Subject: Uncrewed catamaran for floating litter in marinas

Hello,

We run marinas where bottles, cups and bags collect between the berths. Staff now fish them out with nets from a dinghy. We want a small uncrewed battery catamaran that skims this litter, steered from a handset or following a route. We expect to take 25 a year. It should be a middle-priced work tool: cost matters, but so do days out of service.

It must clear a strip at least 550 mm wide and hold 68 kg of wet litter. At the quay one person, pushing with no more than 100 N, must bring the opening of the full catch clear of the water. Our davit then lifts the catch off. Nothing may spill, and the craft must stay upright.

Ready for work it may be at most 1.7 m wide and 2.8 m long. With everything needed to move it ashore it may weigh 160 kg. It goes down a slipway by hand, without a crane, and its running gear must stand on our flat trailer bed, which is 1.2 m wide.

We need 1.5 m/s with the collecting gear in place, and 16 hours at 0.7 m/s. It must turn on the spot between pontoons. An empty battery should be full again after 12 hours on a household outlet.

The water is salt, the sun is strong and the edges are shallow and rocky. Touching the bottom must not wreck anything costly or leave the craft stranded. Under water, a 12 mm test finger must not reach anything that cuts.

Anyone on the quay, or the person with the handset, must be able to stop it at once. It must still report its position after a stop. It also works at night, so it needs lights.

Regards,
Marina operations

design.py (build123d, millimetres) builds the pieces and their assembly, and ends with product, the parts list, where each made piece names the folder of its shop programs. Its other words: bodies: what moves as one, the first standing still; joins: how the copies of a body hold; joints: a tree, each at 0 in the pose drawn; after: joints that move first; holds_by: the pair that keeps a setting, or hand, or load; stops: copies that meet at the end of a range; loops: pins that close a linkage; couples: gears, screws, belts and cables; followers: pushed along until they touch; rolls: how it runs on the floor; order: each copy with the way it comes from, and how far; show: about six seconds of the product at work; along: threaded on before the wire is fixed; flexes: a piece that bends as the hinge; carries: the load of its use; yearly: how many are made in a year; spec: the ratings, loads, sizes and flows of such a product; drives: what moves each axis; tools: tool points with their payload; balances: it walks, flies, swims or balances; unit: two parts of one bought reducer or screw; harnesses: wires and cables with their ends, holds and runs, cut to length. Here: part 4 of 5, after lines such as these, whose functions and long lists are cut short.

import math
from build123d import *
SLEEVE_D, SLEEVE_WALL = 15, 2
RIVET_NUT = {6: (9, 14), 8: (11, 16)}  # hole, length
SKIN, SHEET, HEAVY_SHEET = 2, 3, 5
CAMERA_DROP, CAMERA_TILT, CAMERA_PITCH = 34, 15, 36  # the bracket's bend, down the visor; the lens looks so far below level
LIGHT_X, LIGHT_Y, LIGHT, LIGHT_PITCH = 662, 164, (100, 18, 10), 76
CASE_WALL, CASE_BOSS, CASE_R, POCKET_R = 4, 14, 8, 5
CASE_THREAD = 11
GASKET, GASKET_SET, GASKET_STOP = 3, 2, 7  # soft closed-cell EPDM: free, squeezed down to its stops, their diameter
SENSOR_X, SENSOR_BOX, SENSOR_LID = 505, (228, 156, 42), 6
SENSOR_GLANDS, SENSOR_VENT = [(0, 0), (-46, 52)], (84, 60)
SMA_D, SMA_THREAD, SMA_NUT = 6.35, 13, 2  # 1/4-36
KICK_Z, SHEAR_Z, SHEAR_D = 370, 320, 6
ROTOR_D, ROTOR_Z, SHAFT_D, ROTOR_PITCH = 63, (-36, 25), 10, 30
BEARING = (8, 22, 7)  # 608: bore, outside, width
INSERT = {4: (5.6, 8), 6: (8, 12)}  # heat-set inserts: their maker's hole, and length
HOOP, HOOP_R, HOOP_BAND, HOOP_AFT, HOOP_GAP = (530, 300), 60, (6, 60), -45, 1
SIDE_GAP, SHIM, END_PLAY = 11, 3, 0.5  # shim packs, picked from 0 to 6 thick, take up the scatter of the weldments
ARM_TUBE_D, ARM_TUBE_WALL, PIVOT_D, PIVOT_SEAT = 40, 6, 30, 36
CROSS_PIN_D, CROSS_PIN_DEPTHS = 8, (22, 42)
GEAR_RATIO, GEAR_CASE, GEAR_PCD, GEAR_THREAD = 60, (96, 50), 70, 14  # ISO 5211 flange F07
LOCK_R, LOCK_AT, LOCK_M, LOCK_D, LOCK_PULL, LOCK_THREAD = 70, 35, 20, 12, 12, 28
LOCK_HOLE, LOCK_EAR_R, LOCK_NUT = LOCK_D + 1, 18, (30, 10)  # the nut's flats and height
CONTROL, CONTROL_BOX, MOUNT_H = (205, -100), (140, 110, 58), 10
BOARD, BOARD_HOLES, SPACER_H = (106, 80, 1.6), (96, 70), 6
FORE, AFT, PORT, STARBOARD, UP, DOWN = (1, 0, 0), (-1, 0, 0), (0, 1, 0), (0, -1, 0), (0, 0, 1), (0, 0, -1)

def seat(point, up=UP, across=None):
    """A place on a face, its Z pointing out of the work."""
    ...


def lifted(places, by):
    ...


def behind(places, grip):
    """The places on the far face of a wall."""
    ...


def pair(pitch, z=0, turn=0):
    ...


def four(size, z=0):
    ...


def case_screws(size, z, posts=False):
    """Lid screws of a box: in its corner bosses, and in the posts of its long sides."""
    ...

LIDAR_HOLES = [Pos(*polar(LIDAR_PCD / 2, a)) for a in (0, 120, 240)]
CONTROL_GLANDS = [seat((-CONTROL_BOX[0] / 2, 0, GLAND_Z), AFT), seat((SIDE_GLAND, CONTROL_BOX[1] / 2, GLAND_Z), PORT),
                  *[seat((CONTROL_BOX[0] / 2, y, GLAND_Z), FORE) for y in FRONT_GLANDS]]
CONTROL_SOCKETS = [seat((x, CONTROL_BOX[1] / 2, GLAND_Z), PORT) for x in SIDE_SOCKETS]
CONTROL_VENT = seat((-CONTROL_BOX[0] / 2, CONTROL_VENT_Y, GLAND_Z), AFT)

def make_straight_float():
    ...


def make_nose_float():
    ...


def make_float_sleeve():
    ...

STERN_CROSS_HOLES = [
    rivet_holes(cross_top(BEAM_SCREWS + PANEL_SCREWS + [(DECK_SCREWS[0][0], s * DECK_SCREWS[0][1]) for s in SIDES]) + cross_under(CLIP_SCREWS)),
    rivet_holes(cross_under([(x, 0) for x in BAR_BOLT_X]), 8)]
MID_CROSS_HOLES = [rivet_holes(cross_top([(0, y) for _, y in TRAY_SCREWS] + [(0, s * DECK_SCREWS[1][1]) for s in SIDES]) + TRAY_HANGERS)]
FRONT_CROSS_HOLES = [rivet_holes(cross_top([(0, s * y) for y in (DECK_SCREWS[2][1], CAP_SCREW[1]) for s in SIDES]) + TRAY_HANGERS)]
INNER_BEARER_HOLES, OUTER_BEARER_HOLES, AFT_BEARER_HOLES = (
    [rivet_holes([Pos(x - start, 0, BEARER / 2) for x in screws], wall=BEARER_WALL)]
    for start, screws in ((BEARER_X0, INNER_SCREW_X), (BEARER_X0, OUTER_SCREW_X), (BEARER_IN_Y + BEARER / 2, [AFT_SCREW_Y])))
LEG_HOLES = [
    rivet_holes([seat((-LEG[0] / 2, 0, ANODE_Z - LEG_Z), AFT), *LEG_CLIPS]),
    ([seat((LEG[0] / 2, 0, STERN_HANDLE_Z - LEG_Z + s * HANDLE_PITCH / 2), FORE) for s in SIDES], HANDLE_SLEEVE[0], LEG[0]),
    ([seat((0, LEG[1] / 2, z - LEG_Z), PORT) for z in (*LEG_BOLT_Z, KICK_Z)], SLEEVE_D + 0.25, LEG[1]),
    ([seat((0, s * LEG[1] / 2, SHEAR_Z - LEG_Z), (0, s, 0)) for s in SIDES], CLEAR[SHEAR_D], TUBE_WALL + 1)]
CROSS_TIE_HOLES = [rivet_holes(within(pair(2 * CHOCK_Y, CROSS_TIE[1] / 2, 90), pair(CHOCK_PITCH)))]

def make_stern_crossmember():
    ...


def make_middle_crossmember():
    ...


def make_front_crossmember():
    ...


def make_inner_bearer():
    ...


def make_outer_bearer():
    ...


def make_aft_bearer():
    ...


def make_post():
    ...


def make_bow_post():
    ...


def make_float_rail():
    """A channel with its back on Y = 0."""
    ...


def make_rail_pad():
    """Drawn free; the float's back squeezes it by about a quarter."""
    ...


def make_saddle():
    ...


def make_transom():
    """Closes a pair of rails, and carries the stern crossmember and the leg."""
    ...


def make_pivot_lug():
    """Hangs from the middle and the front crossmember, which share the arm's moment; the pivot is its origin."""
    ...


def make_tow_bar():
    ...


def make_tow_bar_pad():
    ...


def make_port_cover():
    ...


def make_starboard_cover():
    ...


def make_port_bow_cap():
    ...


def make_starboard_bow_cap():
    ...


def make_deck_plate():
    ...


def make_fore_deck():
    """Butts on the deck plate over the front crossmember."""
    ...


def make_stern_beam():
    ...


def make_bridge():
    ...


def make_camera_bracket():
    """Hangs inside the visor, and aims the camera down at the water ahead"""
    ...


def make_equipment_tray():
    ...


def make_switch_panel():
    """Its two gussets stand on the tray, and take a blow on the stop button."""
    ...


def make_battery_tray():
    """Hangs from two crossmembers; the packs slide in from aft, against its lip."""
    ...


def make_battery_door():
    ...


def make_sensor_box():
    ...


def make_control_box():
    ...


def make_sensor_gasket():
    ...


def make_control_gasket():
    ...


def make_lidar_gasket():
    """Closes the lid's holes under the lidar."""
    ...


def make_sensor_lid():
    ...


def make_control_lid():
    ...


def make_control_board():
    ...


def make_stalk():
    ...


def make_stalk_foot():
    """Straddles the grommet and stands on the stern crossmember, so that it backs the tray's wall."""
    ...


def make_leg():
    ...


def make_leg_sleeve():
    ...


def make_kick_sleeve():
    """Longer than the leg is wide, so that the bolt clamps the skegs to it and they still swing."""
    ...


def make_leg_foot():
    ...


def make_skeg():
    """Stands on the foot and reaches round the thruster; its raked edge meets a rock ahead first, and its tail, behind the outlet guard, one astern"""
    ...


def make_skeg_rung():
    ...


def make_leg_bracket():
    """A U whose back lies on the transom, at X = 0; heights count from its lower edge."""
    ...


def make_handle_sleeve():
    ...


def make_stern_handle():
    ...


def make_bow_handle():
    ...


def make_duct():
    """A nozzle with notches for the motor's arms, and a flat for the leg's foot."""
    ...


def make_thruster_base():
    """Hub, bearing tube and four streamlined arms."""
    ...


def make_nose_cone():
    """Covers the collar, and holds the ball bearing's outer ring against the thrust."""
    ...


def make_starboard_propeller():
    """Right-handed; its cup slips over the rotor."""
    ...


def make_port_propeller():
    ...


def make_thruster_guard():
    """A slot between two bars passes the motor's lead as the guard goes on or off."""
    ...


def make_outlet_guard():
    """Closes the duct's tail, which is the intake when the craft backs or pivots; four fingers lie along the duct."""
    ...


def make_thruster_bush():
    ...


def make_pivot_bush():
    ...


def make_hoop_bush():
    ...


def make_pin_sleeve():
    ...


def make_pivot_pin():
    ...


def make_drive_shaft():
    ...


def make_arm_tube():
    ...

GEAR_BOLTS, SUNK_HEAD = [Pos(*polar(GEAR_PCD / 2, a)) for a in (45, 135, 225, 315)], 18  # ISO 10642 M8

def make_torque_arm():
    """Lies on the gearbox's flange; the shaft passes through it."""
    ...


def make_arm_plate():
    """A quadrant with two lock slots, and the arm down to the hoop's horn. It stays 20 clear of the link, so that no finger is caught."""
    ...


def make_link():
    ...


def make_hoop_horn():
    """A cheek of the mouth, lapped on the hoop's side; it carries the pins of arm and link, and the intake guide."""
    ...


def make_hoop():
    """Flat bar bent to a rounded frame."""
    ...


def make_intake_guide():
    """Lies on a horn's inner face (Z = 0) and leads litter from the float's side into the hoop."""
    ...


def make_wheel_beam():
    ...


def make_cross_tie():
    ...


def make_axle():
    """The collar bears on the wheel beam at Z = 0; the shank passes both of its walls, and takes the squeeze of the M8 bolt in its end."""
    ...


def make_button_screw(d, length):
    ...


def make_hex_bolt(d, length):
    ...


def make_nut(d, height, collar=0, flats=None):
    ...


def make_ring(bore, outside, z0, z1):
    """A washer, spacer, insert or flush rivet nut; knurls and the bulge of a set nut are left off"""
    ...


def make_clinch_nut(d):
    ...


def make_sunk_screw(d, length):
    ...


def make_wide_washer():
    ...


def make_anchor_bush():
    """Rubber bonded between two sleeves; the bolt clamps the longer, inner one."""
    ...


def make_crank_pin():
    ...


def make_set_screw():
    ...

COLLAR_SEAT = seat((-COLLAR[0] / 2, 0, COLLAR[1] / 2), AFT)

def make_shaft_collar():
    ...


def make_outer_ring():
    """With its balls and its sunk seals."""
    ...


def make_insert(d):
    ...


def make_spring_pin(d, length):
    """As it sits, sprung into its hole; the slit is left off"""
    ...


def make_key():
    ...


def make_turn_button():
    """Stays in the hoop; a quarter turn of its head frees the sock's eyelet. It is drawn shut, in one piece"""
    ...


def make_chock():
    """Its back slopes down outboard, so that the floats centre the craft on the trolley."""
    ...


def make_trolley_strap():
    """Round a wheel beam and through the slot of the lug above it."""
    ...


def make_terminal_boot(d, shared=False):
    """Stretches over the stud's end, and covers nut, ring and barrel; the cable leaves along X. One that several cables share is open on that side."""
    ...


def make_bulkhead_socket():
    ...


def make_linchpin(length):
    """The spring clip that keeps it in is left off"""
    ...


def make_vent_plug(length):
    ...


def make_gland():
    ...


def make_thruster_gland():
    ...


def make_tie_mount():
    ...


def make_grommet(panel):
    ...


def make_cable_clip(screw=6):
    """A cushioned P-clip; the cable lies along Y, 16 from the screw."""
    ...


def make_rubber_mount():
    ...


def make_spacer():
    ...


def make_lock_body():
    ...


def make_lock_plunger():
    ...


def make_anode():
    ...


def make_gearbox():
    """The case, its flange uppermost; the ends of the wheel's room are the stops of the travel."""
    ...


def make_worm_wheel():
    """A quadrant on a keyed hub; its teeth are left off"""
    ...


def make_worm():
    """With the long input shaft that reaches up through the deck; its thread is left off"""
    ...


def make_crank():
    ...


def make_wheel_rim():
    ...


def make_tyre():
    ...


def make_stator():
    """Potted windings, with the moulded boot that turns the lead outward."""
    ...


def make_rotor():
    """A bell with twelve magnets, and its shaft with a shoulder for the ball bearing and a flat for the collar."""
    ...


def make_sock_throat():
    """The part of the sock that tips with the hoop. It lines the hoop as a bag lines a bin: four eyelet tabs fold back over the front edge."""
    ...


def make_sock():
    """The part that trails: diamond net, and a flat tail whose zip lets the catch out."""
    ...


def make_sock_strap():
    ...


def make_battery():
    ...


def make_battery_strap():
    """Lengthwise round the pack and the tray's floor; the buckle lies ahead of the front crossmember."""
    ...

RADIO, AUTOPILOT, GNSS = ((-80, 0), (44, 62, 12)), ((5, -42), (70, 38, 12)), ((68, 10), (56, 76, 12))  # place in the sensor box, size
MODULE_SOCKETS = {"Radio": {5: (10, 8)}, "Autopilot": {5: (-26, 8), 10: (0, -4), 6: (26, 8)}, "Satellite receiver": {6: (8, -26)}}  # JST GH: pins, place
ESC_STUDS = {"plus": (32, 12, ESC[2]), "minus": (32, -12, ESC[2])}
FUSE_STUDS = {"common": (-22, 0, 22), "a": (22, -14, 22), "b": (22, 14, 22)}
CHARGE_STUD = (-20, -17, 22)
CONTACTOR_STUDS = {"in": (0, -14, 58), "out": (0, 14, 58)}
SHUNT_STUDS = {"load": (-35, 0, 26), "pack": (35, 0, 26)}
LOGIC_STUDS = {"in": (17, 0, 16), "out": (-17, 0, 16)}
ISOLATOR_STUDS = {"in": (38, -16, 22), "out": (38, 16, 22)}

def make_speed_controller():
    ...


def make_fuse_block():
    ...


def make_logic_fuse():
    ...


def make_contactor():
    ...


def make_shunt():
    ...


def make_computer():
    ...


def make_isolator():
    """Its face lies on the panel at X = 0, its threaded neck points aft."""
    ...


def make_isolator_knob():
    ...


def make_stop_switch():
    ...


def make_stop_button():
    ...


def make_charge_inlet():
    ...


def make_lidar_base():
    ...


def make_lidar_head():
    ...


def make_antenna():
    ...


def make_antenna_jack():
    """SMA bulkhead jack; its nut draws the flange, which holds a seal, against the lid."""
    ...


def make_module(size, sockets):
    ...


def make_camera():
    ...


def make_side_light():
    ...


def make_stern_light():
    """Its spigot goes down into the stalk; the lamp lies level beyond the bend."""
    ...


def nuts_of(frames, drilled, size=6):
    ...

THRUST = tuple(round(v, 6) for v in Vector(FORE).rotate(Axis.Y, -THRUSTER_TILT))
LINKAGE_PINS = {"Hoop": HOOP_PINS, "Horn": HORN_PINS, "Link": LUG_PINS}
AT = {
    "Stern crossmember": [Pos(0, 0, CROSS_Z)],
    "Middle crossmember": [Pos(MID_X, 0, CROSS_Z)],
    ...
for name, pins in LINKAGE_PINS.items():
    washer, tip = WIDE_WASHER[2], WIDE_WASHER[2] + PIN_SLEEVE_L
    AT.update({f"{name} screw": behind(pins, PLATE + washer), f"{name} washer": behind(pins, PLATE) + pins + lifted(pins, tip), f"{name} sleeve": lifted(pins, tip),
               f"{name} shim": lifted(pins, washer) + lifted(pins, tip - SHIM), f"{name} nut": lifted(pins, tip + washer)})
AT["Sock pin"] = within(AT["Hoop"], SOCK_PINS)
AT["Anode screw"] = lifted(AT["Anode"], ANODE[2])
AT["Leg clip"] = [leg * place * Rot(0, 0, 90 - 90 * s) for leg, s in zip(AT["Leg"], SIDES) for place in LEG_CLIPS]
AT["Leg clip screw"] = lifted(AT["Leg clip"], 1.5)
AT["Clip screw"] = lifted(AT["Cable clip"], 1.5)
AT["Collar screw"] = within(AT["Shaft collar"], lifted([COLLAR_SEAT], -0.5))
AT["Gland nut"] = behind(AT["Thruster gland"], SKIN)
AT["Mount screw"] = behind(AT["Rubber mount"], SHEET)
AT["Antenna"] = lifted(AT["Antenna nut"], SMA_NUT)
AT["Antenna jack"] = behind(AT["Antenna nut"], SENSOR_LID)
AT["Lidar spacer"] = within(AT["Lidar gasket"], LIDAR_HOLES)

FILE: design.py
# Rivet nuts: the copy that each is set in, thread and place
RIVETED = [(f"{name}-{k + 1}", size, place)
           for name, drilled in (("Stern crossmember", STERN_CROSS_HOLES), ("Middle crossmember", MID_CROSS_HOLES), ("Front crossmember", FRONT_CROSS_HOLES),
                                 ("Inner bearer", INNER_BEARER_HOLES), ("Outer bearer", OUTER_BEARER_HOLES), ("Aft bearer", AFT_BEARER_HOLES),
                                 ("Leg", LEG_HOLES), ("Cross tie", CROSS_TIE_HOLES))
           for k, frame in enumerate(AT[name]) for size in RIVET_NUT for place in nuts_of([frame], drilled, size)]
AT.update({f"Rivet nut M{size}": [place for _, thread, place in RIVETED if thread == size] for size in RIVET_NUT})
RIVET_HOSTS = {f"Rivet nut M{size}-{k + 1}": host for size in RIVET_NUT for k, host in enumerate(h for h, thread, _ in RIVETED if thread == size)}


def place_of(copy):
    piece, _, number = copy.rpartition("-")
    return AT[piece][int(number) - 1]


# Power terminals: unit, stud, thread, and the angles from the bow at which the lugs leave, lowest first
TERMINALS = {
    "pack 1": ("Fuse block-1", FUSE_STUDS["a"], 6, [0]), "pack 2": ("Fuse block-1", FUSE_STUDS["b"], 6, [20]),
    "packs": ("Fuse block-1", FUSE_STUDS["common"], 6, [100]), "charge": ("Fuse block-1", CHARGE_STUD, 5, [180]),
    "isolator in": ("Isolator-1", ISOLATOR_STUDS["in"], 8, [-15]), "isolator out": ("Isolator-1", ISOLATOR_STUDS["out"], 8, [0]),
    "contactor in": ("Contactor-1", CONTACTOR_STUDS["in"], 8, [165, 220]), "contactor out": ("Contactor-1", CONTACTOR_STUDS["out"], 8, [90]),
    "drives": ("Fuse block-2", FUSE_STUDS["common"], 6, [0]), "spare": ("Fuse block-2", CHARGE_STUD, 5, [0]),
    "drive 1": ("Fuse block-2", FUSE_STUDS["a"], 6, [160]), "drive 2": ("Fuse block-2", FUSE_STUDS["b"], 6, [200]),
    "plus 1": ("Speed controller-1", ESC_STUDS["plus"], 5, [0]), "plus 2": ("Speed controller-2", ESC_STUDS["plus"], 5, [0]),
    "minus 1": ("Speed controller-1", ESC_STUDS["minus"], 5, [-40]), "minus 2": ("Speed controller-2", ESC_STUDS["minus"], 5, [-30, -125]),
    "shunt load": ("Shunt-1", SHUNT_STUDS["load"], 8, [180, 130, 255]), "shunt pack": ("Shunt-1", SHUNT_STUDS["pack"], 8, [-100, -20]),
    "logic in": ("Logic fuse-1", LOGIC_STUDS["in"], 5, [-20]), "logic out": ("Logic fuse-1", LOGIC_STUDS["out"], 5, [-95]),
}
BOOTED = [(f"{'Stud cap' if len(angles) > 1 else 'Terminal boot'} M{size}", copy,
           Pos((place_of(copy) * Pos(*stud)).position) * Rot(0, 0, (min(angles) + max(angles)) / 2)) for copy, stud, size, angles in TERMINALS.values()]
BOOTS = sorted({name for name, _, _ in BOOTED})
AT.update({boot: [place for name, _, place in BOOTED if name == boot] for boot in BOOTS})
BOOT_HOSTS = {f"{boot}-{k + 1}": host for boot in BOOTS for k, host in enumerate(h for name, h, _ in BOOTED if name == boot)}


def placed(name, piece):
    return [place * piece for place in AT[name]]


if __name__ == "__main__":
    assembly = Compound(children=[
        *placed("Stern crossmember", make_stern_crossmember()),  # Stern crossmember
        *placed("Middle crossmember", make_middle_crossmember()),  # Middle crossmember
        *placed("Front crossmember", make_front_crossmember()),  # Front crossmember
        *placed("Float rail", make_float_rail()),  # Float rail
        *placed("Saddle", make_saddle()),  # Saddle
        *placed("Post", make_post()),  # Post
        *placed("Transom", make_transom()),  # Transom
        *placed("Bow post", make_bow_post()),  # Bow post
        *placed("Pivot lug", make_pivot_lug()),  # Pivot lug
        *placed("Inner bearer", make_inner_bearer()),  # Inner bearer
        *placed("Outer bearer", make_outer_bearer()),  # Outer bearer
        *placed("Aft bearer", make_aft_bearer()),  # Aft bearer
        *placed("Tow bar pad", make_tow_bar_pad()),  # Tow bar pad
        *placed("Tow bar", make_tow_bar()),  # Tow bar
        *placed("Straight float", make_straight_float()),  # Straight float
        *placed("Nose float", make_nose_float()),  # Nose float
        *placed("Float sleeve", make_float_sleeve()),  # Float sleeve
        *placed("Starboard cover", make_starboard_cover()),  # Starboard cover
        *placed("Port cover", make_port_cover()),  # Port cover
        *placed("Starboard bow cap", make_starboard_bow_cap()),  # Starboard bow cap
        *placed("Port bow cap", make_port_bow_cap()),  # Port bow cap
        *placed("Bridge", make_bridge()),  # Bridge
        *placed("Camera bracket", make_camera_bracket()),  # Camera bracket
        *placed("Stern beam", make_stern_beam()),  # Stern beam
        *placed("Deck plate", make_deck_plate()),  # Deck plate
        *placed("Fore deck", make_fore_deck()),  # Fore deck
        *placed("Equipment tray", make_equipment_tray()),  # Equipment tray
        *placed("Switch panel", make_switch_panel()),  # Switch panel
        *placed("Battery tray", make_battery_tray()),  # Battery tray
        *placed("Battery door", make_battery_door()),  # Battery door
        *placed("Leg sleeve", make_leg_sleeve()),  # Leg sleeve
        *placed("Leg", make_leg()),  # Leg
        *placed("Leg foot", make_leg_foot()),  # Leg foot
        *placed("Skeg", make_skeg()),  # Skeg
        *placed("Skeg rung", make_skeg_rung()),  # Skeg rung
        *placed("Kick sleeve", make_kick_sleeve()),  # Kick sleeve
        *placed("Leg bracket", make_leg_bracket()),  # Leg bracket
        *placed("Handle sleeve", make_handle_sleeve()),  # Handle sleeve
        *placed("Stern handle", make_stern_handle()),  # Stern handle
        *placed("Bow handle", make_bow_handle()),  # Bow handle
        *placed("Duct", make_duct()),  # Duct
        *placed("Thruster base", make_thruster_base()),  # Thruster base
        *placed("Thruster guard", make_thruster_guard()),  # Thruster guard
        *placed("Outlet guard", make_outlet_guard()),  # Outlet guard
        *placed("Nose cone", make_nose_cone()),  # Nose cone
        *placed("Starboard propeller", make_starboard_propeller()),  # Starboard propeller
        *placed("Port propeller", make_port_propeller()),  # Port propeller
        *placed("Thruster bush", make_thruster_bush()),  # Thruster bush
        *placed("Pivot bush", make_pivot_bush()),  # Pivot bush
        *placed("Hoop bush", make_hoop_bush()),  # Hoop bush
        *placed("Link bush", make_hoop_bush()),  # Link bush

        *placed("Hoop sleeve", make_pin_sleeve()),  # Hoop sleeve
        *placed("Horn sleeve", make_pin_sleeve()),  # Horn sleeve
        *placed("Link sleeve", make_pin_sleeve()),  # Link sleeve
        *placed("Torque arm", make_torque_arm()),  # Torque arm
        *placed("Pivot pin", make_pivot_pin()),  # Pivot pin
        *placed("Drive shaft", make_drive_shaft()),  # Drive shaft
        *placed("Arm tube", make_arm_tube()),  # Arm tube
        *placed("Arm plate", make_arm_plate()),  # Arm plate
        *placed("Hoop", make_hoop()),  # Hoop
        *placed("Hoop horn", make_hoop_horn()),  # Hoop horn
        *placed("Link", make_link()),  # Link
        *placed("Intake guide", make_intake_guide()),  # Intake guide
        *placed("Wheel beam", make_wheel_beam()),  # Wheel beam
        *placed("Cross tie", make_cross_tie()),  # Cross tie
        *placed("Axle", make_axle()),  # Axle
        *placed("Control box", make_control_box()),  # Control box
        *placed("Control gasket", make_control_gasket()),  # Control gasket
        *placed("Control lid", make_control_lid()),  # Control lid
        *placed("Control board", make_control_board()),  # Control board
        *placed("Sensor box", make_sensor_box()),  # Sensor box
        *placed("Sensor gasket", make_sensor_gasket()),  # Sensor gasket
        *placed("Lidar gasket", make_lidar_gasket()),  # Lidar gasket
        *placed("Sensor lid", make_sensor_lid()),  # Sensor lid
        *placed("Stalk", make_stalk()),  # Stalk
        *placed("Stalk foot", make_stalk_foot()),  # Stalk foot
        *placed("Rivet nut M6", make_ring(6, RIVET_NUT[6][0], -RIVET_NUT[6][1], 0)),  # Rivet nut M6
        *placed("Rivet nut M8", make_ring(8, RIVET_NUT[8][0], -RIVET_NUT[8][1], 0)),  # Rivet nut M8
        *placed("Vent plug", make_vent_plug(6)),  # Vent plug
        *placed("Box vent", make_vent_plug(8)),  # Box vent
        *placed("Rail pad", make_rail_pad()),  # Rail pad
        *placed("Anode", make_anode()),  # Anode
        *placed("Cable clip", make_cable_clip()),  # Cable clip
        *placed("Leg clip", make_cable_clip()),  # Leg clip
        *placed("Duct clip", make_cable_clip(4)),  # Duct clip
        *placed("Tray grommet", make_grommet(SHEET)),  # Tray grommet
        *placed("Thruster gland", make_thruster_gland()),  # Thruster gland
        *placed("Gland nut", make_nut(20, 6)),  # Gland nut
        *placed("Tie mount", make_tie_mount()),  # Tie mount
        *placed("Stator", make_stator()),  # Stator
        *placed("Rotor", make_rotor()),  # Rotor
        *placed("Shaft collar", make_shaft_collar()),  # Shaft collar
        *placed("Bearing outer ring", make_outer_ring()),  # Bearing outer ring
        *placed("Bearing inner ring", make_ring(BEARING[0], 12.5, 0, BEARING[2])),  # Bearing inner ring
        *placed("Gearbox", make_gearbox()),  # Gearbox
        *placed("Worm wheel", make_worm_wheel()),  # Worm wheel
        *placed("Worm", make_worm()),  # Worm
        *placed("Crank", make_crank()),  # Crank
        *placed("Crank pin", make_crank_pin()),  # Crank pin
        *placed("Cross pin", make_spring_pin(CROSS_PIN_D, ARM_TUBE_D)),  # Cross pin
        *placed("Key", make_key()),  # Key
        *placed("Pivot shim", make_ring(PIVOT_D + 0.1, 42, 0, SHIM)),  # Pivot shim
        *placed("Link shim", make_ring(SLEEVE_D + 0.1, 21, 0, SHIM)),  # Link shim
        *placed("Hoop shim", make_ring(SLEEVE_D + 0.1, 21, 0, SHIM)),  # Hoop shim
        *placed("Horn shim", make_ring(SLEEVE_D + 0.1, 21, 0, SHIM)),  # Horn shim
        *placed("Anchor bush", make_anchor_bush()),  # Anchor bush
        *placed("Chock", make_chock()),  # Chock
        *placed("Trolley strap", make_trolley_strap()),  # Trolley strap
        *placed("Terminal boot M5", make_terminal_boot(5)),  # Terminal boot M5
        *placed("Terminal boot M6", make_terminal_boot(6)),  # Terminal boot M6
        *placed("Terminal boot M8", make_terminal_boot(8)),  # Terminal boot M8
        *placed("Stud cap M5", make_terminal_boot(5, shared=True)),  # Stud cap M5
        *placed("Stud cap M8", make_terminal_boot(8, shared=True)),  # Stud cap M8
        *placed("Autopilot socket", make_bulkhead_socket()),  # Autopilot socket
        *placed("Light socket", make_bulkhead_socket()),  # Light socket
        *placed("Tow bar washer", make_ring(8.4, 24, 0, 2)),  # Tow bar washer
        *placed("Axle washer", make_ring(8.4, 24, 0, 2)),  # Axle washer
        *placed("Lidar spacer", make_ring(4.3, GASKET_STOP, 0, GASKET_SET)),  # Lidar spacer
        *placed("Antenna nut", make_nut(SMA_D, SMA_NUT)),  # Antenna nut
        *placed("Lock body", make_lock_body()),  # Lock body
        *placed("Lock plunger", make_lock_plunger()),  # Lock plunger
        *placed("Hoop screw", make_hex_bolt(10, 50)),  # Hoop screw
        *placed("Link screw", make_hex_bolt(10, 50)),  # Link screw
        *placed("Horn screw", make_hex_bolt(10, 50)),  # Horn screw
        *placed("Sock", make_sock()),  # Sock
        *placed("Sock throat", make_sock_throat()),  # Sock throat
        *placed("Sock strap", make_sock_strap()),  # Sock strap
        *placed("Wheel rim", make_wheel_rim()),  # Wheel rim
        *placed("Tyre", make_tyre()),  # Tyre
        *placed("Sock pin", make_turn_button()),  # Sock pin
        *placed("Linchpin", make_linchpin(32)),  # Linchpin
        *placed("Battery", make_battery()),  # Battery
        *placed("Battery strap", make_battery_strap()),  # Battery strap
        *placed("Speed controller", make_speed_controller()),  # Speed controller
        *placed("Fuse block", make_fuse_block()),  # Fuse block
        *placed("Logic fuse", make_logic_fuse()),  # Logic fuse
        *placed("Contactor", make_contactor()),  # Contactor
        *placed("Shunt", make_shunt()),  # Shunt
        *placed("Computer", make_computer()),  # Computer
        *placed("Isolator", make_isolator()),  # Isolator
        *placed("Isolator knob", make_isolator_knob()),  # Isolator knob
        *placed("Isolator nut", make_nut(36, 6)),  # Isolator nut
        *placed("Stop switch", make_stop_switch()),  # Stop switch
        *placed("Stop button", make_stop_button()),  # Stop button
        *placed("Charge inlet", make_charge_inlet()),  # Charge inlet
        *placed("Panel nut", make_nut(22, 6)),  # Panel nut
        *placed("Rubber mount", make_rubber_mount()),  # Rubber mount
        *placed("Board spacer", make_spacer()),  # Board spacer
        *placed("Radio", make_module(RADIO[1], MODULE_SOCKETS["Radio"])),  # Radio
        *placed("Autopilot", make_module(AUTOPILOT[1], MODULE_SOCKETS["Autopilot"])),  # Autopilot
        *placed("Satellite receiver", make_module(GNSS[1], MODULE_SOCKETS["Satellite receiver"])),  # Satellite receiver
        *placed("Lidar base", make_lidar_base()),  # Lidar base
        *placed("Lidar head", make_lidar_head()),  # Lidar head
        *placed("Antenna", make_antenna()),  # Antenna
        *placed("Antenna jack", make_antenna_jack()),  # Antenna jack
        *placed("Camera", make_camera()),  # Camera
        *placed("Starboard light", make_side_light()),  # Starboard light
        *placed("Port light", make_side_light()),  # Port light
        *placed("Stern light", make_stern_light()),  # Stern light
        *placed("Cover screw", make_button_screw(6, 16)),  # Cover screw
        *placed("Deck screw", make_button_screw(6, 16)),  # Deck screw
        *placed("Guide screw", make_button_screw(6, 10)),  # Guide screw
        *placed("Battery tray screw", make_button_screw(6, 16)),  # Battery tray screw
        *placed("Clip screw", make_button_screw(6, 16)),  # Clip screw
        *placed("Leg clip screw", make_button_screw(6, 16)),  # Leg clip screw
        *placed("Pad screw", make_button_screw(6, 20)),  # Pad screw
        *placed("Chock screw", make_button_screw(6, 20)),  # Chock screw
        *placed("Cover side screw", make_button_screw(6, 10)),  # Cover side screw
        *placed("Door screw", make_button_screw(6, 12)),  # Door screw
        *placed("Bridge screw", make_button_screw(6, 12)),  # Bridge screw
        *placed("Anode screw", make_button_screw(6, 25)),  # Anode screw
        *placed("Stalk screw", make_button_screw(5, 10)),  # Stalk screw
        *placed("Propeller screw", make_button_screw(4, 10)),  # Propeller screw
        *placed("Unit screw", make_button_screw(4, 10)),  # Unit screw
        *placed("Cone screw", make_button_screw(4, 16)),  # Cone screw
        *placed("Guard screw", make_button_screw(4, 25)),  # Guard screw
        *placed("Outlet screw", make_button_screw(4, 12)),  # Outlet screw
        *placed("Mount screw", make_button_screw(4, 8)),  # Mount screw
        *placed("Visor screw", make_button_screw(4, 8)),  # Visor screw
        *placed("Control lid screw", make_button_screw(4, 12)),  # Control lid screw
        *placed("Sensor box screw", make_button_screw(4, 12)),  # Sensor box screw
        *placed("Sensor lid screw", make_button_screw(4, 16)),  # Sensor lid screw
        *placed("Board screw", make_button_screw(3, 6)),  # Board screw
        *placed("Camera screw", make_button_screw(3, 8)),  # Camera screw
        *placed("Light screw", make_button_screw(3, 8)),  # Light screw
        *placed("Lidar screw", make_button_screw(3, 12)),  # Lidar screw
        *placed("Float bolt", make_hex_bolt(10, 90)),  # Float bolt
        *placed("Tow bar bolt", make_hex_bolt(8, 85)),  # Tow bar bolt
        *placed("Bracket bolt", make_hex_bolt(8, 30)),  # Bracket bolt
        *placed("Gearbox bolt", make_sunk_screw(8, 20)),  # Gearbox bolt
        *placed("Anchor bolt", make_hex_bolt(10, 45)),  # Anchor bolt
        *placed("Leg bolt", make_hex_bolt(10, 90)),  # Leg bolt
        *placed("Kick bolt", make_hex_bolt(10, 90)),  # Kick bolt
        *placed("Shear bolt", make_hex_bolt(SHEAR_D, 80)),  # Shear bolt
        *placed("Axle bolt", make_hex_bolt(8, 16)),  # Axle bolt
        *placed("Float nut", make_nut(10, 8.4, 3)),  # Float nut
        *placed("Bracket nut", make_nut(8, 6.8, 2.4)),  # Bracket nut
        *placed("Leg nut", make_nut(10, 8.4, 3)),  # Leg nut
        *placed("Kick nut", make_nut(10, 8.4, 3)),  # Kick nut
        *placed("Shear nut", make_nut(SHEAR_D, 5.2, 1.8)),  # Shear nut
        *placed("Stern handle nut", make_nut(14, 12.8)),  # Stern handle nut
        *placed("Bow handle nut", make_nut(14, 12.8)),  # Bow handle nut
        *placed("Bow cap nut", make_nut(14, 12.8)),  # Bow cap nut
        *placed("Stern handle collar nut", make_nut(14, 7)),  # Stern handle collar nut
        *placed("Bow handle collar nut", make_nut(14, 7)),  # Bow handle collar nut
        *placed("Bracket washer", make_ring(8.4, 16, 0, 1.6)),  # Bracket washer
        *placed("Hoop nut", make_nut(10, 8.4, 3)),  # Hoop nut
        *placed("Link nut", make_nut(10, 8.4, 3)),  # Link nut
        *placed("Anchor nut", make_nut(10, 8.4, 3)),  # Anchor nut
        *placed("Horn nut", make_nut(10, 8.4, 3)),  # Horn nut
        *placed("Lock nut", make_nut(LOCK_M, LOCK_NUT[1], flats=LOCK_NUT[0])),  # Lock nut
        *placed("Leg washer", make_ring(10.5, 20, 0, 2)),  # Leg washer
        *placed("Kick washer", make_ring(10.5, 20, 0, 2)),  # Kick washer
        *placed("Float washer", make_wide_washer()),  # Float washer
        *placed("Hoop washer", make_wide_washer()),  # Hoop washer
        *placed("Horn washer", make_wide_washer()),  # Horn washer
        *placed("Link washer", make_wide_washer()),  # Link washer
        *placed("Anchor washer", make_wide_washer()),  # Anchor washer
        *placed("Wheel washer", make_ring(21, 37, 0, 3)),  # Wheel washer
        *placed("Cap clinch nut", make_clinch_nut(6)),  # Cap clinch nut
        *placed("Door clinch nut", make_clinch_nut(6)),  # Door clinch nut
        *placed("Deck clinch nut", make_clinch_nut(6)),  # Deck clinch nut
        *placed("Bridge clinch nut", make_clinch_nut(6)),  # Bridge clinch nut
        *placed("Stalk clinch nut", make_clinch_nut(5)),  # Stalk clinch nut
        *placed("Unit clinch nut", make_clinch_nut(4)),  # Unit clinch nut
        *placed("Visor clinch nut", make_clinch_nut(4)),  # Visor clinch nut
        *placed("Cone insert", make_insert(4)),  # Cone insert
        *placed("Guard insert", make_insert(4)),  # Guard insert
        *placed("Outlet insert", make_insert(4)),  # Outlet insert
        *placed("Pad insert", make_insert(6)),  # Pad insert
        *placed("Collar screw", make_set_screw()),  # Collar screw
        *placed("Control gland", make_gland()),  # Control gland
        *placed("Roof gland", make_gland()),  # Roof gland
    ])


# ---------------------------------------------------------------- pieces

STRUCTURAL, EXTRUDED, FOLDING, STAINLESS = "aluminium 6061-T6", "aluminium 6063-T6", "aluminium 5052-H32", "stainless steel 316"
NAVY, YELLOW, BLACK, FLOAT_BLACK = "#14213f paint", "#e2b53e paint", "#17191b paint", "#3c3e43 plastic"
MOTOR = "flooded brushless outrunner motor kit 63 x 60, 24 V 720 W, 90 rpm/V, potted stator, rotor with 10 / 8 stepped shaft"
WHEEL = "foam-filled wheel 250 x 70, plain bore 20, 100 kg"
SOCK = "polyethylene net debris sock, 5 mm mesh, 1800 long, zipped tail, 68 kg"
PLUNGER = "spring index plunger M20 x 1.5, pin 12, with rest position, stainless"
WORM_GEAR = "self-locking quarter-turn worm gearbox 60:1, 300 N m, F07, bore 30 with two keyways, stops at 90 +/- 10 degrees, long stainless input shaft, IP67"
BALL_BEARING = "ball bearing 608 2RS, all silicon nitride with PEEK cage, for sea water"
LIDAR = "scanning lidar 5 V 2 W with motor and encoder, IP65"
ISOLATOR_SWITCH = "battery isolator switch 48 V 150 A with detent, IP66"
STOP_SWITCH = "latching emergency stop switch 22 mm, 1 NC, 30 V 3 A, with M12 socket, IP67"


def made(folder, material, finish):
    return {"folder": folder, "material": material, "finish": finish}


def bought(what, material, finish, grams, **more):
    return {"bought": what, "material": material, "finish": finish, "grams": grams, **more}


def fastener(what):
    return {"bought": what, "material": STAINLESS, "finish": "stainless steel"}


def point(place, *at):
    return [round(v, 3) for v in (place * Pos(*at)).position]


def way(place, direction=UP):
    return [round(v, 6) for v in (place * Pos(*direction)).position - place.position]


def thread(male, d, pitch, place, length):
    return {"male": male, "d": d, "pitch": pitch, "from": point(place, 0, 0, 0), "to": point(place, 0, 0, -length)}


def case_threads(size, entries, posts=False):
    screws = case_screws(size, size[2], posts) + behind(case_screws(size, 0), 0)
    return [thread(False, 4, 0.7, p, CASE_THREAD) for p in screws] + [thread(False, 12, 1.5, p, CASE_WALL) for p in entries]


def insert(d, pitch, knurl, grams):
    hole, length = INSERT[d]
    return bought(f"heat-set insert M{d} x {length}, {knurl} over the knurl, for a hole of {hole}, A4", STAINLESS, "stainless steel", grams,
                  threads=[thread(False, d, pitch, Pos(), length)])


CONTROL_THREADS = (case_threads(CONTROL_BOX, [*CONTROL_GLANDS, *CONTROL_SOCKETS, CONTROL_VENT])
                   + [thread(False, 3, 0.5, p, CASE_WALL) for p in four(BOARD_HOLES, CASE_WALL)])
SENSOR_THREADS = case_threads(SENSOR_BOX, [seat((*at, 0), DOWN) for at in SENSOR_GLANDS + [SENSOR_VENT]], posts=True)
LIGHT_THREADS = [thread(False, 3, 0.5, p, 6.5) for p in behind(pair(LIGHT_PITCH), 0)]
PIECES = {
    "Stern crossmember": made("stern_crossmember", STRUCTURAL, "aluminium"),
    "Middle crossmember": made("middle_crossmember", STRUCTURAL, "aluminium"),
    "Front crossmember": made("front_crossmember", STRUCTURAL, "aluminium"),
    "Float rail": made("float_rail", STRUCTURAL, "aluminium"),
    "Saddle": made("saddle", STRUCTURAL, "aluminium"),
    "Post": made("post", STRUCTURAL, "aluminium"),
    "Transom": made("transom", STRUCTURAL, "aluminium"),
    "Bow post": made("bow_post", STRUCTURAL, "aluminium"),
    "Pivot lug": made("pivot_lug", STRUCTURAL, "aluminium"),
    "Inner bearer": made("inner_bearer", STRUCTURAL, "aluminium"),
    "Outer bearer": made("outer_bearer", STRUCTURAL, "aluminium"),
    "Aft bearer": made("aft_bearer", STRUCTURAL, "aluminium"),
    "Tow bar pad": made("tow_bar_pad", STRUCTURAL, "aluminium"),
    "Tow bar": made("tow_bar", EXTRUDED, "aluminium"),
    "Straight float": made("straight_float", "HDPE", FLOAT_BLACK),
    "Nose float": made("nose_float", "HDPE", FLOAT_BLACK),
    "Float sleeve": made("float_sleeve", STAINLESS, "stainless steel"),
    "Starboard cover": made("starboard_cover", FOLDING, NAVY),
    "Port cover": made("port_cover", FOLDING, NAVY),
    "Starboard bow cap": made("starboard_bow_cap", FOLDING, YELLOW),
    "Port bow cap": made("port_bow_cap", FOLDING, YELLOW),
    "Bridge": made("bridge", FOLDING, YELLOW),
    "Camera bracket": made("camera_bracket", FOLDING, BLACK),
    "Stern beam": made("stern_beam", FOLDING, "#7d8288 paint"),
    "Deck plate": made("deck_plate", FOLDING, "aluminium"),
    "Fore deck": made("fore_deck", FOLDING, "aluminium"),
    "Equipment tray": made("equipment_tray", FOLDING, "aluminium"),
    "Switch panel": made("switch_panel", FOLDING, BLACK),
    "Battery tray": made("battery_tray", FOLDING, BLACK),
    "Battery door": made("battery_door", FOLDING, BLACK),
    "Leg sleeve": made("leg_sleeve", STAINLESS, "stainless steel"),
    "Leg": made("leg", STRUCTURAL, BLACK),
    "Leg foot": made("leg_foot", STRUCTURAL, BLACK),
    "Skeg": made("skeg", STRUCTURAL, BLACK),
    "Skeg rung": made("skeg_rung", STRUCTURAL, BLACK),
    "Kick sleeve": made("kick_sleeve", STAINLESS, "stainless steel"),
    "Leg bracket": made("leg_bracket", FOLDING, BLACK),
    "Handle sleeve": made("handle_sleeve", STRUCTURAL, "aluminium"),
    "Stern handle": made("stern_handle", STAINLESS, "stainless steel"),
    "Bow handle": made("bow_handle", STAINLESS, "stainless steel"),
    "Duct": made("duct", "acetal (POM)", "black plastic"),
    "Thruster base": made("thruster_base", "PA12", "black plastic"),
    "Thruster guard": made("thruster_guard", "PA12", "black plastic"),
    "Outlet guard": made("outlet_guard", "PA12", "black plastic"),
    "Nose cone": made("nose_cone", "PA12", "black plastic"),
    "Starboard propeller": made("starboard_propeller", "PA12", "black plastic"),
    "Port propeller": made("port_propeller", "PA12", "black plastic"),
    "Thruster bush": made("thruster_bush", "acetal (POM)", "white plastic"),
    "Pivot bush": made("pivot_bush", "acetal (POM)", "white plastic"),
    "Hoop bush": made("hoop_bush", "acetal (POM)", "white plastic"),
    "Link bush": made("hoop_bush", "acetal (POM)", "white plastic"),
    **{f"{name} sleeve": made("pin_sleeve", STAINLESS, "stainless steel") for name in LINKAGE_PINS},
    "Torque arm": made("torque_arm", STRUCTURAL, BLACK),
    "Pivot pin": made("pivot_pin", STAINLESS, "stainless steel"),
    "Drive shaft": made("drive_shaft", STAINLESS, "stainless steel"),
    "Arm tube": made("arm_tube", STRUCTURAL, BLACK),
    "Arm plate": made("arm_plate", STRUCTURAL, BLACK),
    "Hoop": made("hoop", STRUCTURAL, BLACK),
    "Hoop horn": made("hoop_horn", STRUCTURAL, BLACK),
    "Link": made("link", STRUCTURAL, BLACK),
    "Intake guide": made("intake_guide", FOLDING, BLACK),
    "Wheel beam": made("wheel_beam", STRUCTURAL, BLACK),
    "Cross tie": made("cross_tie", STRUCTURAL, BLACK),
    "Axle": made("axle", STRUCTURAL, "aluminium"),
    "Control box": bought("stock die-cast enclosure 140 x 110 x 63, IP67, drilled and tapped by its supplier", "aluminium A380", "white paint", 500, threads=CONTROL_THREADS),
    "Control gasket": bought("EPDM foam gasket of the die-cast enclosure", "foam", "black rubber", 2),
    "Control lid": bought("lid of the die-cast enclosure", "aluminium A380", "white paint", 125),
    "Control board": made("control_board", "FR4", "green plastic"),
    "Sensor box": bought("stock clear enclosure 228 x 156 x 50 with brass inserts, IP67, drilled and tapped by its supplier", "PC", "clear", 340, threads=SENSOR_THREADS),
    "Sensor gasket": bought("EPDM foam gasket of the clear enclosure", "foam", "white plastic", 3),
    "Lidar gasket": made("lidar_gasket", "foam", "white plastic"),
    "Sensor lid": bought("lid of the clear enclosure, drilled by its supplier", "PC", "clear", 250),
    "Stalk": made("stalk", EXTRUDED, BLACK),
    "Stalk foot": made("stalk_foot", FOLDING, BLACK),
    "Rivet nut M6": bought("flush knurled rivet nut M6, A4", STAINLESS, "stainless steel", 4, threads=[thread(False, 6, 1, Pos(), RIVET_NUT[6][1])]),
    "Rivet nut M8": bought("flush knurled rivet nut M8, A4", STAINLESS, "stainless steel", 6, threads=[thread(False, 8, 1.25, Pos(), RIVET_NUT[8][1])]),
    "Vent plug": bought("vent plug M12 x 1.5 with gasket", "HDPE", "black plastic", 3, threads=[thread(True, 12, 1.5, Pos(), 6)]),
    "Box vent": bought("membrane vent M12 x 1.5, IP68", "PA6", "light grey plastic", 3, threads=[thread(True, 12, 1.5, Pos(), 8)]),
    "Rail pad": bought("self-adhesive closed-cell EPDM foam strip 15 x 10", "foam", "black rubber", 28),
    "Anode": bought("zinc hull anode 80 x 40", "zinc", "zinc", 290),
    "Cable clip": bought("cushioned P-clip 10 mm, DIN 3016, A4", STAINLESS, "black rubber", 7),
    "Leg clip": bought("cushioned P-clip 10 mm, DIN 3016, A4", STAINLESS, "black rubber", 7),
    "Duct clip": bought("cushioned P-clip 10 mm for M4, A4", STAINLESS, "black rubber", 7),
    "Tray grommet": bought("rubber grommet, hole 22, bore 16, for 3 mm sheet", "rubber EPDM", "black rubber", 2),
    "Thruster gland": bought("cable gland M20 x 1.5 for 6 to 12 mm, IP68", "PA6", "black plastic", 10, threads=[thread(True, 20, 1.5, Pos(), 10)]),
    "Gland nut": bought("gland locknut M20 x 1.5", "PA6", "black plastic", 2, threads=[thread(False, 20, 1.5, Pos(0, 0, 6), 6)]),
    "Tie mount": bought("self-adhesive cable tie mount 19 x 19", "PA6", "black plastic", 1),
    "Stator": bought(MOTOR, "electrical steel M270-35A", "copper", 480),
    "Rotor": bought(MOTOR, STAINLESS, "stainless steel", 480, threads=[thread(False, 4, 0.7, p, 7) for p in behind(pair(ROTOR_PITCH, ROTOR_Z[0]), 0)]),
    "Shaft collar": bought("shaft collar DIN 705 A8, A4", STAINLESS, "stainless steel", 9, threads=[thread(False, 4, 0.7, COLLAR_SEAT, 4)]),
    "Bearing outer ring": bought(BALL_BEARING, "ceramic", "dark grey plastic", 4),
    "Bearing inner ring": bought(BALL_BEARING, "ceramic", "dark grey plastic", 2),
    "Gearbox": bought(WORM_GEAR, "aluminium A380", BLACK, 800, threads=[thread(False, 8, 1.25, p, GEAR_THREAD) for p in lifted(GEAR_BOLTS, GEAR_CASE[1])]),
    "Worm wheel": bought(WORM_GEAR, "phosphor bronze", "brass", 570),
    "Worm": bought(WORM_GEAR, STAINLESS, "stainless steel", 310),
    "Crank": bought("hand crank 100 with revolving handle, bore 15", "aluminium A380", BLACK, 130),
    "Crank pin": bought("grooved shear pin ISO 8742 2 x 28, hard brass", "brass C360", "brass", 0.7),
    "Cross pin": bought(f"roll pin ISO 8752 {CROSS_PIN_D} x {ARM_TUBE_D}, stainless", STAINLESS, "stainless steel", 9),
    "Key": bought("parallel key DIN 6885 A 8 x 7 x 40, A4", STAINLESS, "stainless steel", 17),
    "Pivot shim": bought("pack of shim washers DIN 988 30 x 42, A4", STAINLESS, "stainless steel", 16),
    **{f"{name} shim": bought("pack of shim washers DIN 988 15 x 21, A4", STAINLESS, "stainless steel", 4) for name in LINKAGE_PINS},
    "Anchor bush": bought("bonded rubber bush 10 x 25 x 12 / 14 for torque arms, A4 sleeves", STAINLESS, "black rubber", 20),
    "Chock": bought("rubber hull chock 110 x 60, 15 degrees, with moulded-in washers", "rubber EPDM", "black rubber", 300),
    "Trolley strap": bought("webbing strap 25 x 1800 with cam buckle", "fabric", "black plastic", 90),
    "Terminal boot M5": bought("insulating terminal boot for an M5 stud", "silicone", "black plastic", 2),
    "Terminal boot M6": bought("insulating terminal boot for an M6 stud", "silicone", "#a3202c plastic", 2),
    "Terminal boot M8": bought("insulating terminal boot for an M8 stud", "silicone", "#a3202c plastic", 4),
    "Stud cap M5": bought("insulating cap for an M5 stud with several lugs", "silicone", "black plastic", 1),
    "Stud cap M8": bought("insulating cap for an M8 stud with several lugs", "silicone", "black plastic", 3),
    "Autopilot socket": bought("potted M12 bulkhead socket, 12 poles, with wires, IP68", "brass C360", "chrome", 20, threads=[thread(True, 12, 1.5, Pos(), 8)]),
    "Light socket": bought("potted M12 bulkhead socket, 4 poles, with wires, IP68", "brass C360", "chrome", 18, threads=[thread(True, 12, 1.5, Pos(), 8)]),
    "Tow bar washer": bought("wide washer ISO 7093 M8, A4", STAINLESS, "stainless steel", 6),
    "Axle washer": bought("wide washer ISO 7093 M8, A4", STAINLESS, "stainless steel", 6),
    "Lidar spacer": bought("spacer 4.3 x 7 x 2, A4", STAINLESS, "stainless steel", 0.4),
    "Antenna nut": bought("bulkhead nut 1/4-36", STAINLESS, "stainless steel", 0.4, threads=[thread(False, SMA_D, 0.706, Pos(0, 0, SMA_NUT), SMA_NUT)]),
    "Lock body": bought(PLUNGER, STAINLESS, "stainless steel", 55, threads=[thread(True, LOCK_M, 1.5, Pos(), LOCK_THREAD)]),
    "Lock plunger": bought(PLUNGER, STAINLESS, "black plastic", 60),
    "Sock": bought(SOCK, "fabric", "#1d2123 plastic", 700),
    "Sock throat": bought(SOCK, "fabric", "#1d2123 plastic", 250),
    "Sock strap": bought("webbing strap 25 x 1800 with cam buckle", "fabric", "black plastic", 90),
    "Wheel rim": bought(WHEEL, "PP", "dark grey plastic", 450),
    "Tyre": bought(WHEEL, "rubber", "black rubber", 1350),
    "Sock pin": bought("canvas turn button with M5 stud, A4", STAINLESS, "stainless steel", 12, threads=[thread(True, 5, 0.8, Pos(), HOOP_BAND[0])]),
    "Linchpin": bought("linchpin 4.5 x 32 with spring clip, A4", STAINLESS, "stainless steel", 8),
    "Battery": bought("LiFePO4 battery 25.6 V 75 Ah IP67 with BMS protection, thermistor, 40 A fuse and sealed M40 socket", "ABS", "#25282c plastic", 16500),
    "Battery strap": bought("webbing strap 25 x 1200 with cam buckle", "fabric", "black plastic", 55),
    "Speed controller": bought("potted reversing sensorless brushless speed controller 30 V, 35 A, 70 A peak, IP68", STRUCTURAL, "aluminium", 260),
    "Fuse block": bought("sealed three-way fuse block 32 V with two 40 A fuses and one of 20 A", "PBT-GF30 V0", "#a3202c plastic", 140),
    "Logic fuse": bought("sealed blade fuse holder 32 V with 3 A fuse", "PBT-GF30 V0", "#2446a8 plastic", 30),
    "Contactor": bought("sealed contactor 150 A, coil 24 V 4 W", "PBT-GF30 V0", "black plastic", 400),
    "Shunt": bought("epoxy-coated current shunt 100 A 50 mV on base", "brass C360", "black plastic", 190),
    "Computer": bought("fanless companion computer 12 V 10 W, IP67", EXTRUDED, "black paint", 1200),
    "Isolator": bought(ISOLATOR_SWITCH, "PBT-GF30 V0", "black plastic", 190, threads=[thread(True, 36, 1.5, seat((0, 0, 0), FORE), 10)]),
    "Isolator knob": bought(ISOLATOR_SWITCH, "PC", "#b3202a plastic", 15),
    "Isolator nut": bought("panel nut M36 x 1.5", "PA6", "#b3202a plastic", 5, threads=[thread(False, 36, 1.5, Pos(0, 0, 6), 6)]),
    "Stop switch": bought(STOP_SWITCH, "PBT-GF30 V0", "black plastic", 35, threads=[thread(True, 22, 1, Pos(), 14)]),
    "Stop button": bought(STOP_SWITCH, "PC", "#b3202a plastic", 15),
    "Charge inlet": bought("charge inlet 2-pole 30 V 15 A with fuse, cap and potted leads, IP68", "PA6 V0", "black plastic", 30, threads=[thread(True, 22, 1, Pos(), 14)]),
    "Panel nut": bought("panel nut M22 x 1", "PA6", "black plastic", 2, threads=[thread(False, 22, 1, Pos(0, 0, 6), 6)]),
    "Rubber mount": bought("rubber mount 15 x 10, M4 male and female", "rubber NR", "black rubber", 6, threads=[thread(True, 4, 0.7, seat((0, 0, MOUNT_H), DOWN), 8), thread(False, 4, 0.7, seat((0, 0, 0), DOWN), 6)]),
    "Board spacer": bought("hexagon spacer M3 x 6, male and female", STAINLESS, "stainless steel", 1, threads=[thread(True, 3, 0.5, Pos(), 5), thread(False, 3, 0.5, Pos(0, 0, SPACER_H), 5.2)]),
    "Radio": bought("LTE modem and 2.4 GHz handset receiver 5 V 2 W", "ABS", "white plastic", 40),
    "Autopilot": bought("autopilot with inertial sensor 5 V 2 W", "ABS", "light grey plastic", 40),
    "Satellite receiver": bought("GNSS receiver with patch antenna and compass 5 V 0.5 W", "ABS", "#4a6c9c plastic", 50),
    "Lidar base": bought(LIDAR, "aluminium A380", "light grey paint", 110, threads=[thread(False, 3, 0.5, p, 8) for p in behind(LIDAR_HOLES, 0)]),
    "Lidar head": bought(LIDAR, "PC", "black plastic", 90),
    "Antenna": bought("stub antenna with SMA plug", "ASA", "black plastic", 9, threads=[thread(False, SMA_D, 0.706, seat((0, 0, 0), DOWN), 7)]),
    "Antenna jack": bought("sealed SMA bulkhead jack with U.FL pigtail", "brass C360", "dark grey paint", 4, threads=[thread(True, SMA_D, 0.706, Pos(), SMA_THREAD)]),
    "Camera": bought("USB camera 5 V 1 W, IP67", STRUCTURAL, "black paint", 90, threads=[thread(False, 3, 0.5, p, 8) for p in pair(CAMERA_PITCH)]),
    "Starboard light": bought("green LED side light 12 V 1 W, IP67", "PC", "#2fb56a plastic", 25, threads=LIGHT_THREADS),
    "Port light": bought("red LED side light 12 V 1 W, IP67", "PC", "#b3202a plastic", 25, threads=LIGHT_THREADS),
    "Stern light": bought("white LED all-round light 12 V 2 W for 18 mm tube, IP67", "PC", "black plastic", 45),
    "Cover screw": fastener("ISO7380 M6x16"),
    "Deck screw": fastener("ISO7380 M6x16"),
    "Guide screw": fastener("ISO7380 M6x10"),
    "Battery tray screw": fastener("ISO7380 M6x16"),
    "Clip screw": fastener("ISO7380 M6x16"),
    "Leg clip screw": fastener("ISO7380 M6x16"),
    "Pad screw": fastener("ISO7380 M6x20"),
    "Chock screw": fastener("ISO7380 M6x20"),
    "Cover side screw": fastener("ISO7380 M6x10"),
    "Door screw": fastener("ISO7380 M6x12"),
    "Bridge screw": fastener("ISO7380 M6x12"),
    "Anode screw": fastener("ISO7380 M6x25"),
    "Stalk screw": fastener("ISO7380 M5x10"),
    "Propeller screw": fastener("ISO7380 M4x10"),
    "Unit screw": fastener("ISO7380 M4x10"),
    "Cone screw": fastener("ISO7380 M4x16"),
    "Guard screw": fastener("ISO7380 M4x25"),
    "Outlet screw": fastener("ISO7380 M4x12"),
    "Mount screw": fastener("ISO7380 M4x8"),
    "Visor screw": fastener("ISO7380 M4x8"),
    "Control lid screw": fastener("ISO7380 M4x12"),
    "Sensor box screw": fastener("ISO7380 M4x12"),
    "Sensor lid screw": fastener("ISO7380 M4x16"),
    "Board screw": fastener("ISO7380 M3x6"),
    "Camera screw": fastener("ISO7380 M3x8"),
    "Light screw": fastener("ISO7380 M3x8"),
    "Lidar screw": fastener("ISO7380 M3x12"),
    "Float bolt": fastener("ISO4017 M10x90"),
    "Tow bar bolt": fastener("ISO4017 M8x85"),
    "Bracket bolt": fastener("ISO4017 M8x30"),
    "Gearbox bolt": fastener("ISO10642 M8x20"),
    "Anchor bolt": fastener("ISO4017 M10x45"),
    **{f"{name} screw": fastener("ISO4017 M10x50") for name in LINKAGE_PINS},
    "Leg bolt": fastener("ISO4017 M10x90"),
    "Kick bolt": fastener("ISO4017 M10x90"),
    "Shear bolt": {"bought": "ISO4017 M6x80", "material": "PA6", "finish": "black plastic"},
    "Axle bolt": fastener("ISO4017 M8x16"),
    "Float nut": fastener("ISO7040 M10"),
    "Bracket nut": fastener("ISO7040 M8"),
    "Leg nut": fastener("ISO7040 M10"),
    "Kick nut": fastener("ISO7040 M10"),
    "Shear nut": fastener("ISO7040 M6"),
    "Stern handle nut": fastener("ISO4032 M14"),
    "Bow handle nut": fastener("ISO4032 M14"),
    "Bow cap nut": fastener("ISO4032 M14"),
    "Stern handle collar nut": fastener("ISO4035 M14"),
    "Bow handle collar nut": fastener("ISO4035 M14"),
    "Bracket washer": fastener("ISO7089 M8"),
    **{f"{name} nut": fastener("ISO7040 M10") for name in (*LINKAGE_PINS, "Anchor")},
    "Lock nut": fastener("ISO4035 M20x1.5"),
    "Leg washer": fastener("ISO7089 M10"),
    "Kick washer": fastener("ISO7089 M10"),
    **{f"{name} washer": bought("wide washer ISO 7093 M10, A4", STAINLESS, "stainless steel", 12) for name in ("Float", *LINKAGE_PINS, "Anchor")},
    "Wheel washer": fastener("ISO7089 M20"),
    "Cap clinch nut": fastener("CLINCH M6"),
    "Door clinch nut": fastener("CLINCH M6"),
    "Deck clinch nut": fastener("CLINCH M6"),
    "Bridge clinch nut": fastener("CLINCH M6"),
    "Stalk clinch nut": fastener("CLINCH M5"),
    "Unit clinch nut": fastener("CLINCH M4"),
    "Visor clinch nut": fastener("CLINCH M4"),
    "Cone insert": insert(4, 0.7, 6.3, 1),
    "Guard insert": insert(4, 0.7, 6.3, 1),
    "Outlet insert": insert(4, 0.7, 6.3, 1),
    "Pad insert": insert(6, 1, 8.7, 3),
    "Collar screw": fastener("ISO4026 M4x4"),
    "Control gland": {"bought": "GLAND M12"},
    "Roof gland": {"bought": "GLAND M12"},
}


# ---------------------------------------------------------------- joins

def copies(*names, side=None):
    """All copies of these pieces, or those to starboard (1) or to port (2)."""
    return [f"{name}-{k + 1}" for name in names for k in range(len(AT[name])) if side in (None, 1 + 2 * k // len(AT[name]))]


def joined(parts, hosts, how):
    """Shares the copies of one piece out evenly among those of another."""
    parts, hosts = copies(parts), copies(hosts)
    return [[part, hosts[k * len(hosts) // len(parts)], how] for k, part in enumerate(parts)]


HANDS = {1: "Starboard", 2: "Port"}
SLEEVED = {host: copies("Handle sleeve")[2 * k:2 * k + 2] for k, host in enumerate(copies("Leg", "Bow post"))}
JOINS = [  # all welds are TIG
    *[[part, rail, "weld"] for n in HANDS for part in copies("Saddle", "Transom", "Bow post", side=n) for rail in copies("Float rail", side=n)],
    *joined("Post", "Saddle", "weld"),
    *[[sleeve, host, "weld"] for host, sleeves in SLEEVED.items() for sleeve in sleeves],  # dressed flush
    *[[post, cross, "weld"] for n in HANDS for post, cross in zip(copies("Post", side=n), copies("Middle crossmember", "Front crossmember"))],
    *[[part, "Stern crossmember-1", "weld"] for part in copies("Transom", "Inner bearer", "Outer bearer", "Aft bearer")],
    *[[part, "Middle crossmember-1", "weld"] for part in copies("Pivot lug", "Inner bearer", "Outer bearer")],
    *joined("Outer bearer", "Front crossmember", "weld"), *joined("Pivot lug", "Front crossmember", "weld"),
    *joined("Skeg", "Leg foot", "weld"), *[[rung, skeg, "weld"] for n in HANDS for rung in copies("Skeg rung", side=n) for skeg in copies("Skeg", side=n)],
    *joined("Arm plate", "Arm tube", "weld"), *joined("Hoop horn", "Hoop", "weld"), *joined("Stalk", "Stalk foot", "weld"),
    *[[tie, beam, "weld"] for tie in copies("Cross tie") for beam in copies("Wheel beam")],
    *[[nut, host, "crimp"] for nut, host in RIVET_HOSTS.items()],
    *[[nut, "Equipment tray-1", "press"] for nut in copies("Bridge clinch nut", "Stalk clinch nut", "Unit clinch nut")],
    *[[f"Cap clinch nut-{n}", f"{hand} bow cap-1", "press"] for n, hand in HANDS.items()],
    *joined("Door clinch nut", "Battery tray", "press"), *joined("Deck clinch nut", "Deck plate", "press"), *joined("Visor clinch nut", "Camera bracket", "press"),
    # The inserts are set hot
    *joined("Guard insert", "Duct", "press"), *joined("Outlet insert", "Duct", "press"), *joined("Pad insert", "Duct", "press"), *joined("Cone insert", "Thruster base", "press"),
    *joined("Cross pin", "Arm tube", "press"), *joined("Crank pin", "Worm", "press"), *[[boot, host, "press"] for boot, host in BOOT_HOSTS.items()],
    *joined("Thruster bush", "Thruster base", "press"), *joined("Pivot bush", "Pivot lug", "press"),
    *joined("Hoop bush", "Arm plate", "press"), *joined("Link bush", "Link", "press"), *joined("Anchor bush", "Torque arm", "press"),
    *joined("Stator", "Thruster base", "glue"),  # epoxy, against a shoulder
    *joined("Stern light", "Stalk", "glue"), *joined("Rail pad", "Float rail", "glue"), *joined("Tie mount", "Bridge", "glue"),
    *[[unit, "Sensor box-1", "glue"] for unit in copies("Radio", "Autopilot", "Satellite receiver")],  # damping foam tape
    *joined("Board spacer", "Control box", "glue"), *joined("Control gland", "Control box", "glue"),  # thread sealant
    *joined("Roof gland", "Sensor box", "glue"), ["Box vent-2", "Sensor box-1", "glue"],  # neutral-cure sealant on the threads: their own seals bear on the roof, not on the box
    # Every screw in metal that has no locknut gets removable threadlocker; only those in what turns or swings are listed
    *joined("Propeller screw", "Rotor", "glue"), *joined("Collar screw", "Shaft collar", "glue"), *joined("Sock pin", "Hoop", "glue"),
    *joined("Linchpin", "Axle", "clamp"),
    # The straps are drawn tight by cam buckles
    *joined("Battery strap", "Battery", "tie"), *joined("Battery strap", "Battery tray", "tie"),
    *joined("Trolley strap", "Wheel beam", "tie"), *joined("Trolley strap", "Pivot lug", "tie"),
    ["Sock-1", "Sock throat-1", "sew"],
    ["Sock strap-1", "Sock throat-1", "sew"],  # with the tabs off their buttons it draws the mouth shut, and the sock is hoisted by it
]


# ---------------------------------------------------------------- order of assembly

def put(names, direction=None, travel=60):
    """One step for each copy."""
    return [{"put": [name], **({"from": list(direction), "travel": travel} if direction else {})} for name in names]


def driven(names, travel=30):
    """Fasteners, bushes and the like come in along their own axes; those that point one way share a step."""
    steps = {}
    for name in names:
        piece, _, number = name.rpartition("-")
        steps.setdefault((piece, *way(AT[piece][int(number) - 1])), []).append(name)
    return [{"put": some, "from": list(key[1:]), "travel": travel} for key, some in steps.items()]


def group(name, steps, direction, travel):
    return [{"group": name, "steps": steps}, {"put": ["@" + name], "from": list(direction), "travel": travel}]


def rivet_nuts(*hosts):
    return driven([nut for nut, host in RIVET_HOSTS.items() if host in hosts], 20)

def outboard(n):
    return STARBOARD if n == 1 else PORT


def rail_steps(n):
    first, second = copies("Float rail", side=n)
    return group(f"rails {n}", [*put([first]), *put(copies("Saddle", side=n), UP), *put([second], DOWN), *put([f"Transom-{n}"], AFT),
                                *put(copies("Bow post", "Post", side=n), UP, 100), *driven(SLEEVED[f"Bow post-{n}"], 60)], DOWN, 100)


def float_steps(n):
    return group(f"float {n}", [*put([f"Straight float-{n}"]), *put([f"Nose float-{n}"], FORE), *driven(copies("Vent plug", "Float sleeve", side=n), 70)], DOWN, 120)


def handle_steps(end, n, direction):
    back = [-v for v in direction]
    return group(f"{end.lower()} handle {n}", [*put([f"{end} handle-{n}"]), *put(copies(f"{end} handle collar nut", side=n), back, 90)], direction, 90)


def thruster_steps(n):
    """The motor's lead is held straight out while the guard's slot passes it."""
    back = [-v for v in THRUST]
    motor = [*put([f"Thruster base-{n}"]), *driven(copies("Thruster bush", "Cone insert", side=n)),
             {"put": copies("Bearing outer ring", "Bearing inner ring", side=n), "from": list(THRUST), "travel": 20},
             {"put": [f"Stator-{n}", f"Rotor-{n}"], "from": back, "travel": 110},
             *driven(copies("Shaft collar", "Collar screw", side=n), 20), *put([f"{HANDS[n]} propeller-1"], back, 80),
             *driven(copies("Propeller screw", "Nose cone", "Cone screw", side=n), 60)]
    return [*put([f"Duct-{n}"]), *driven(copies("Guard insert", "Outlet insert", "Pad insert", side=n)), *group(f"motor {n}", motor, THRUST, 110),
            *driven(copies("Thruster guard", "Duct clip", "Guard screw", side=n), 70), *put([f"Outlet guard-{n}"], back, 90), *driven(copies("Outlet screw", side=n))]


def foot_steps(n):
    """The thruster goes into the skegs' window from the side."""
    first, second = copies("Skeg", side=n)
    return group(f"foot {n}", [*put([f"Leg foot-{n}"]), *put([first], STARBOARD), *put([*copies("Skeg rung", side=n), second], PORT),
                               *group(f"thruster {n}", thruster_steps(n), outboard(n), 200), *driven(copies("Pad screw", side=n))], DOWN, 120)
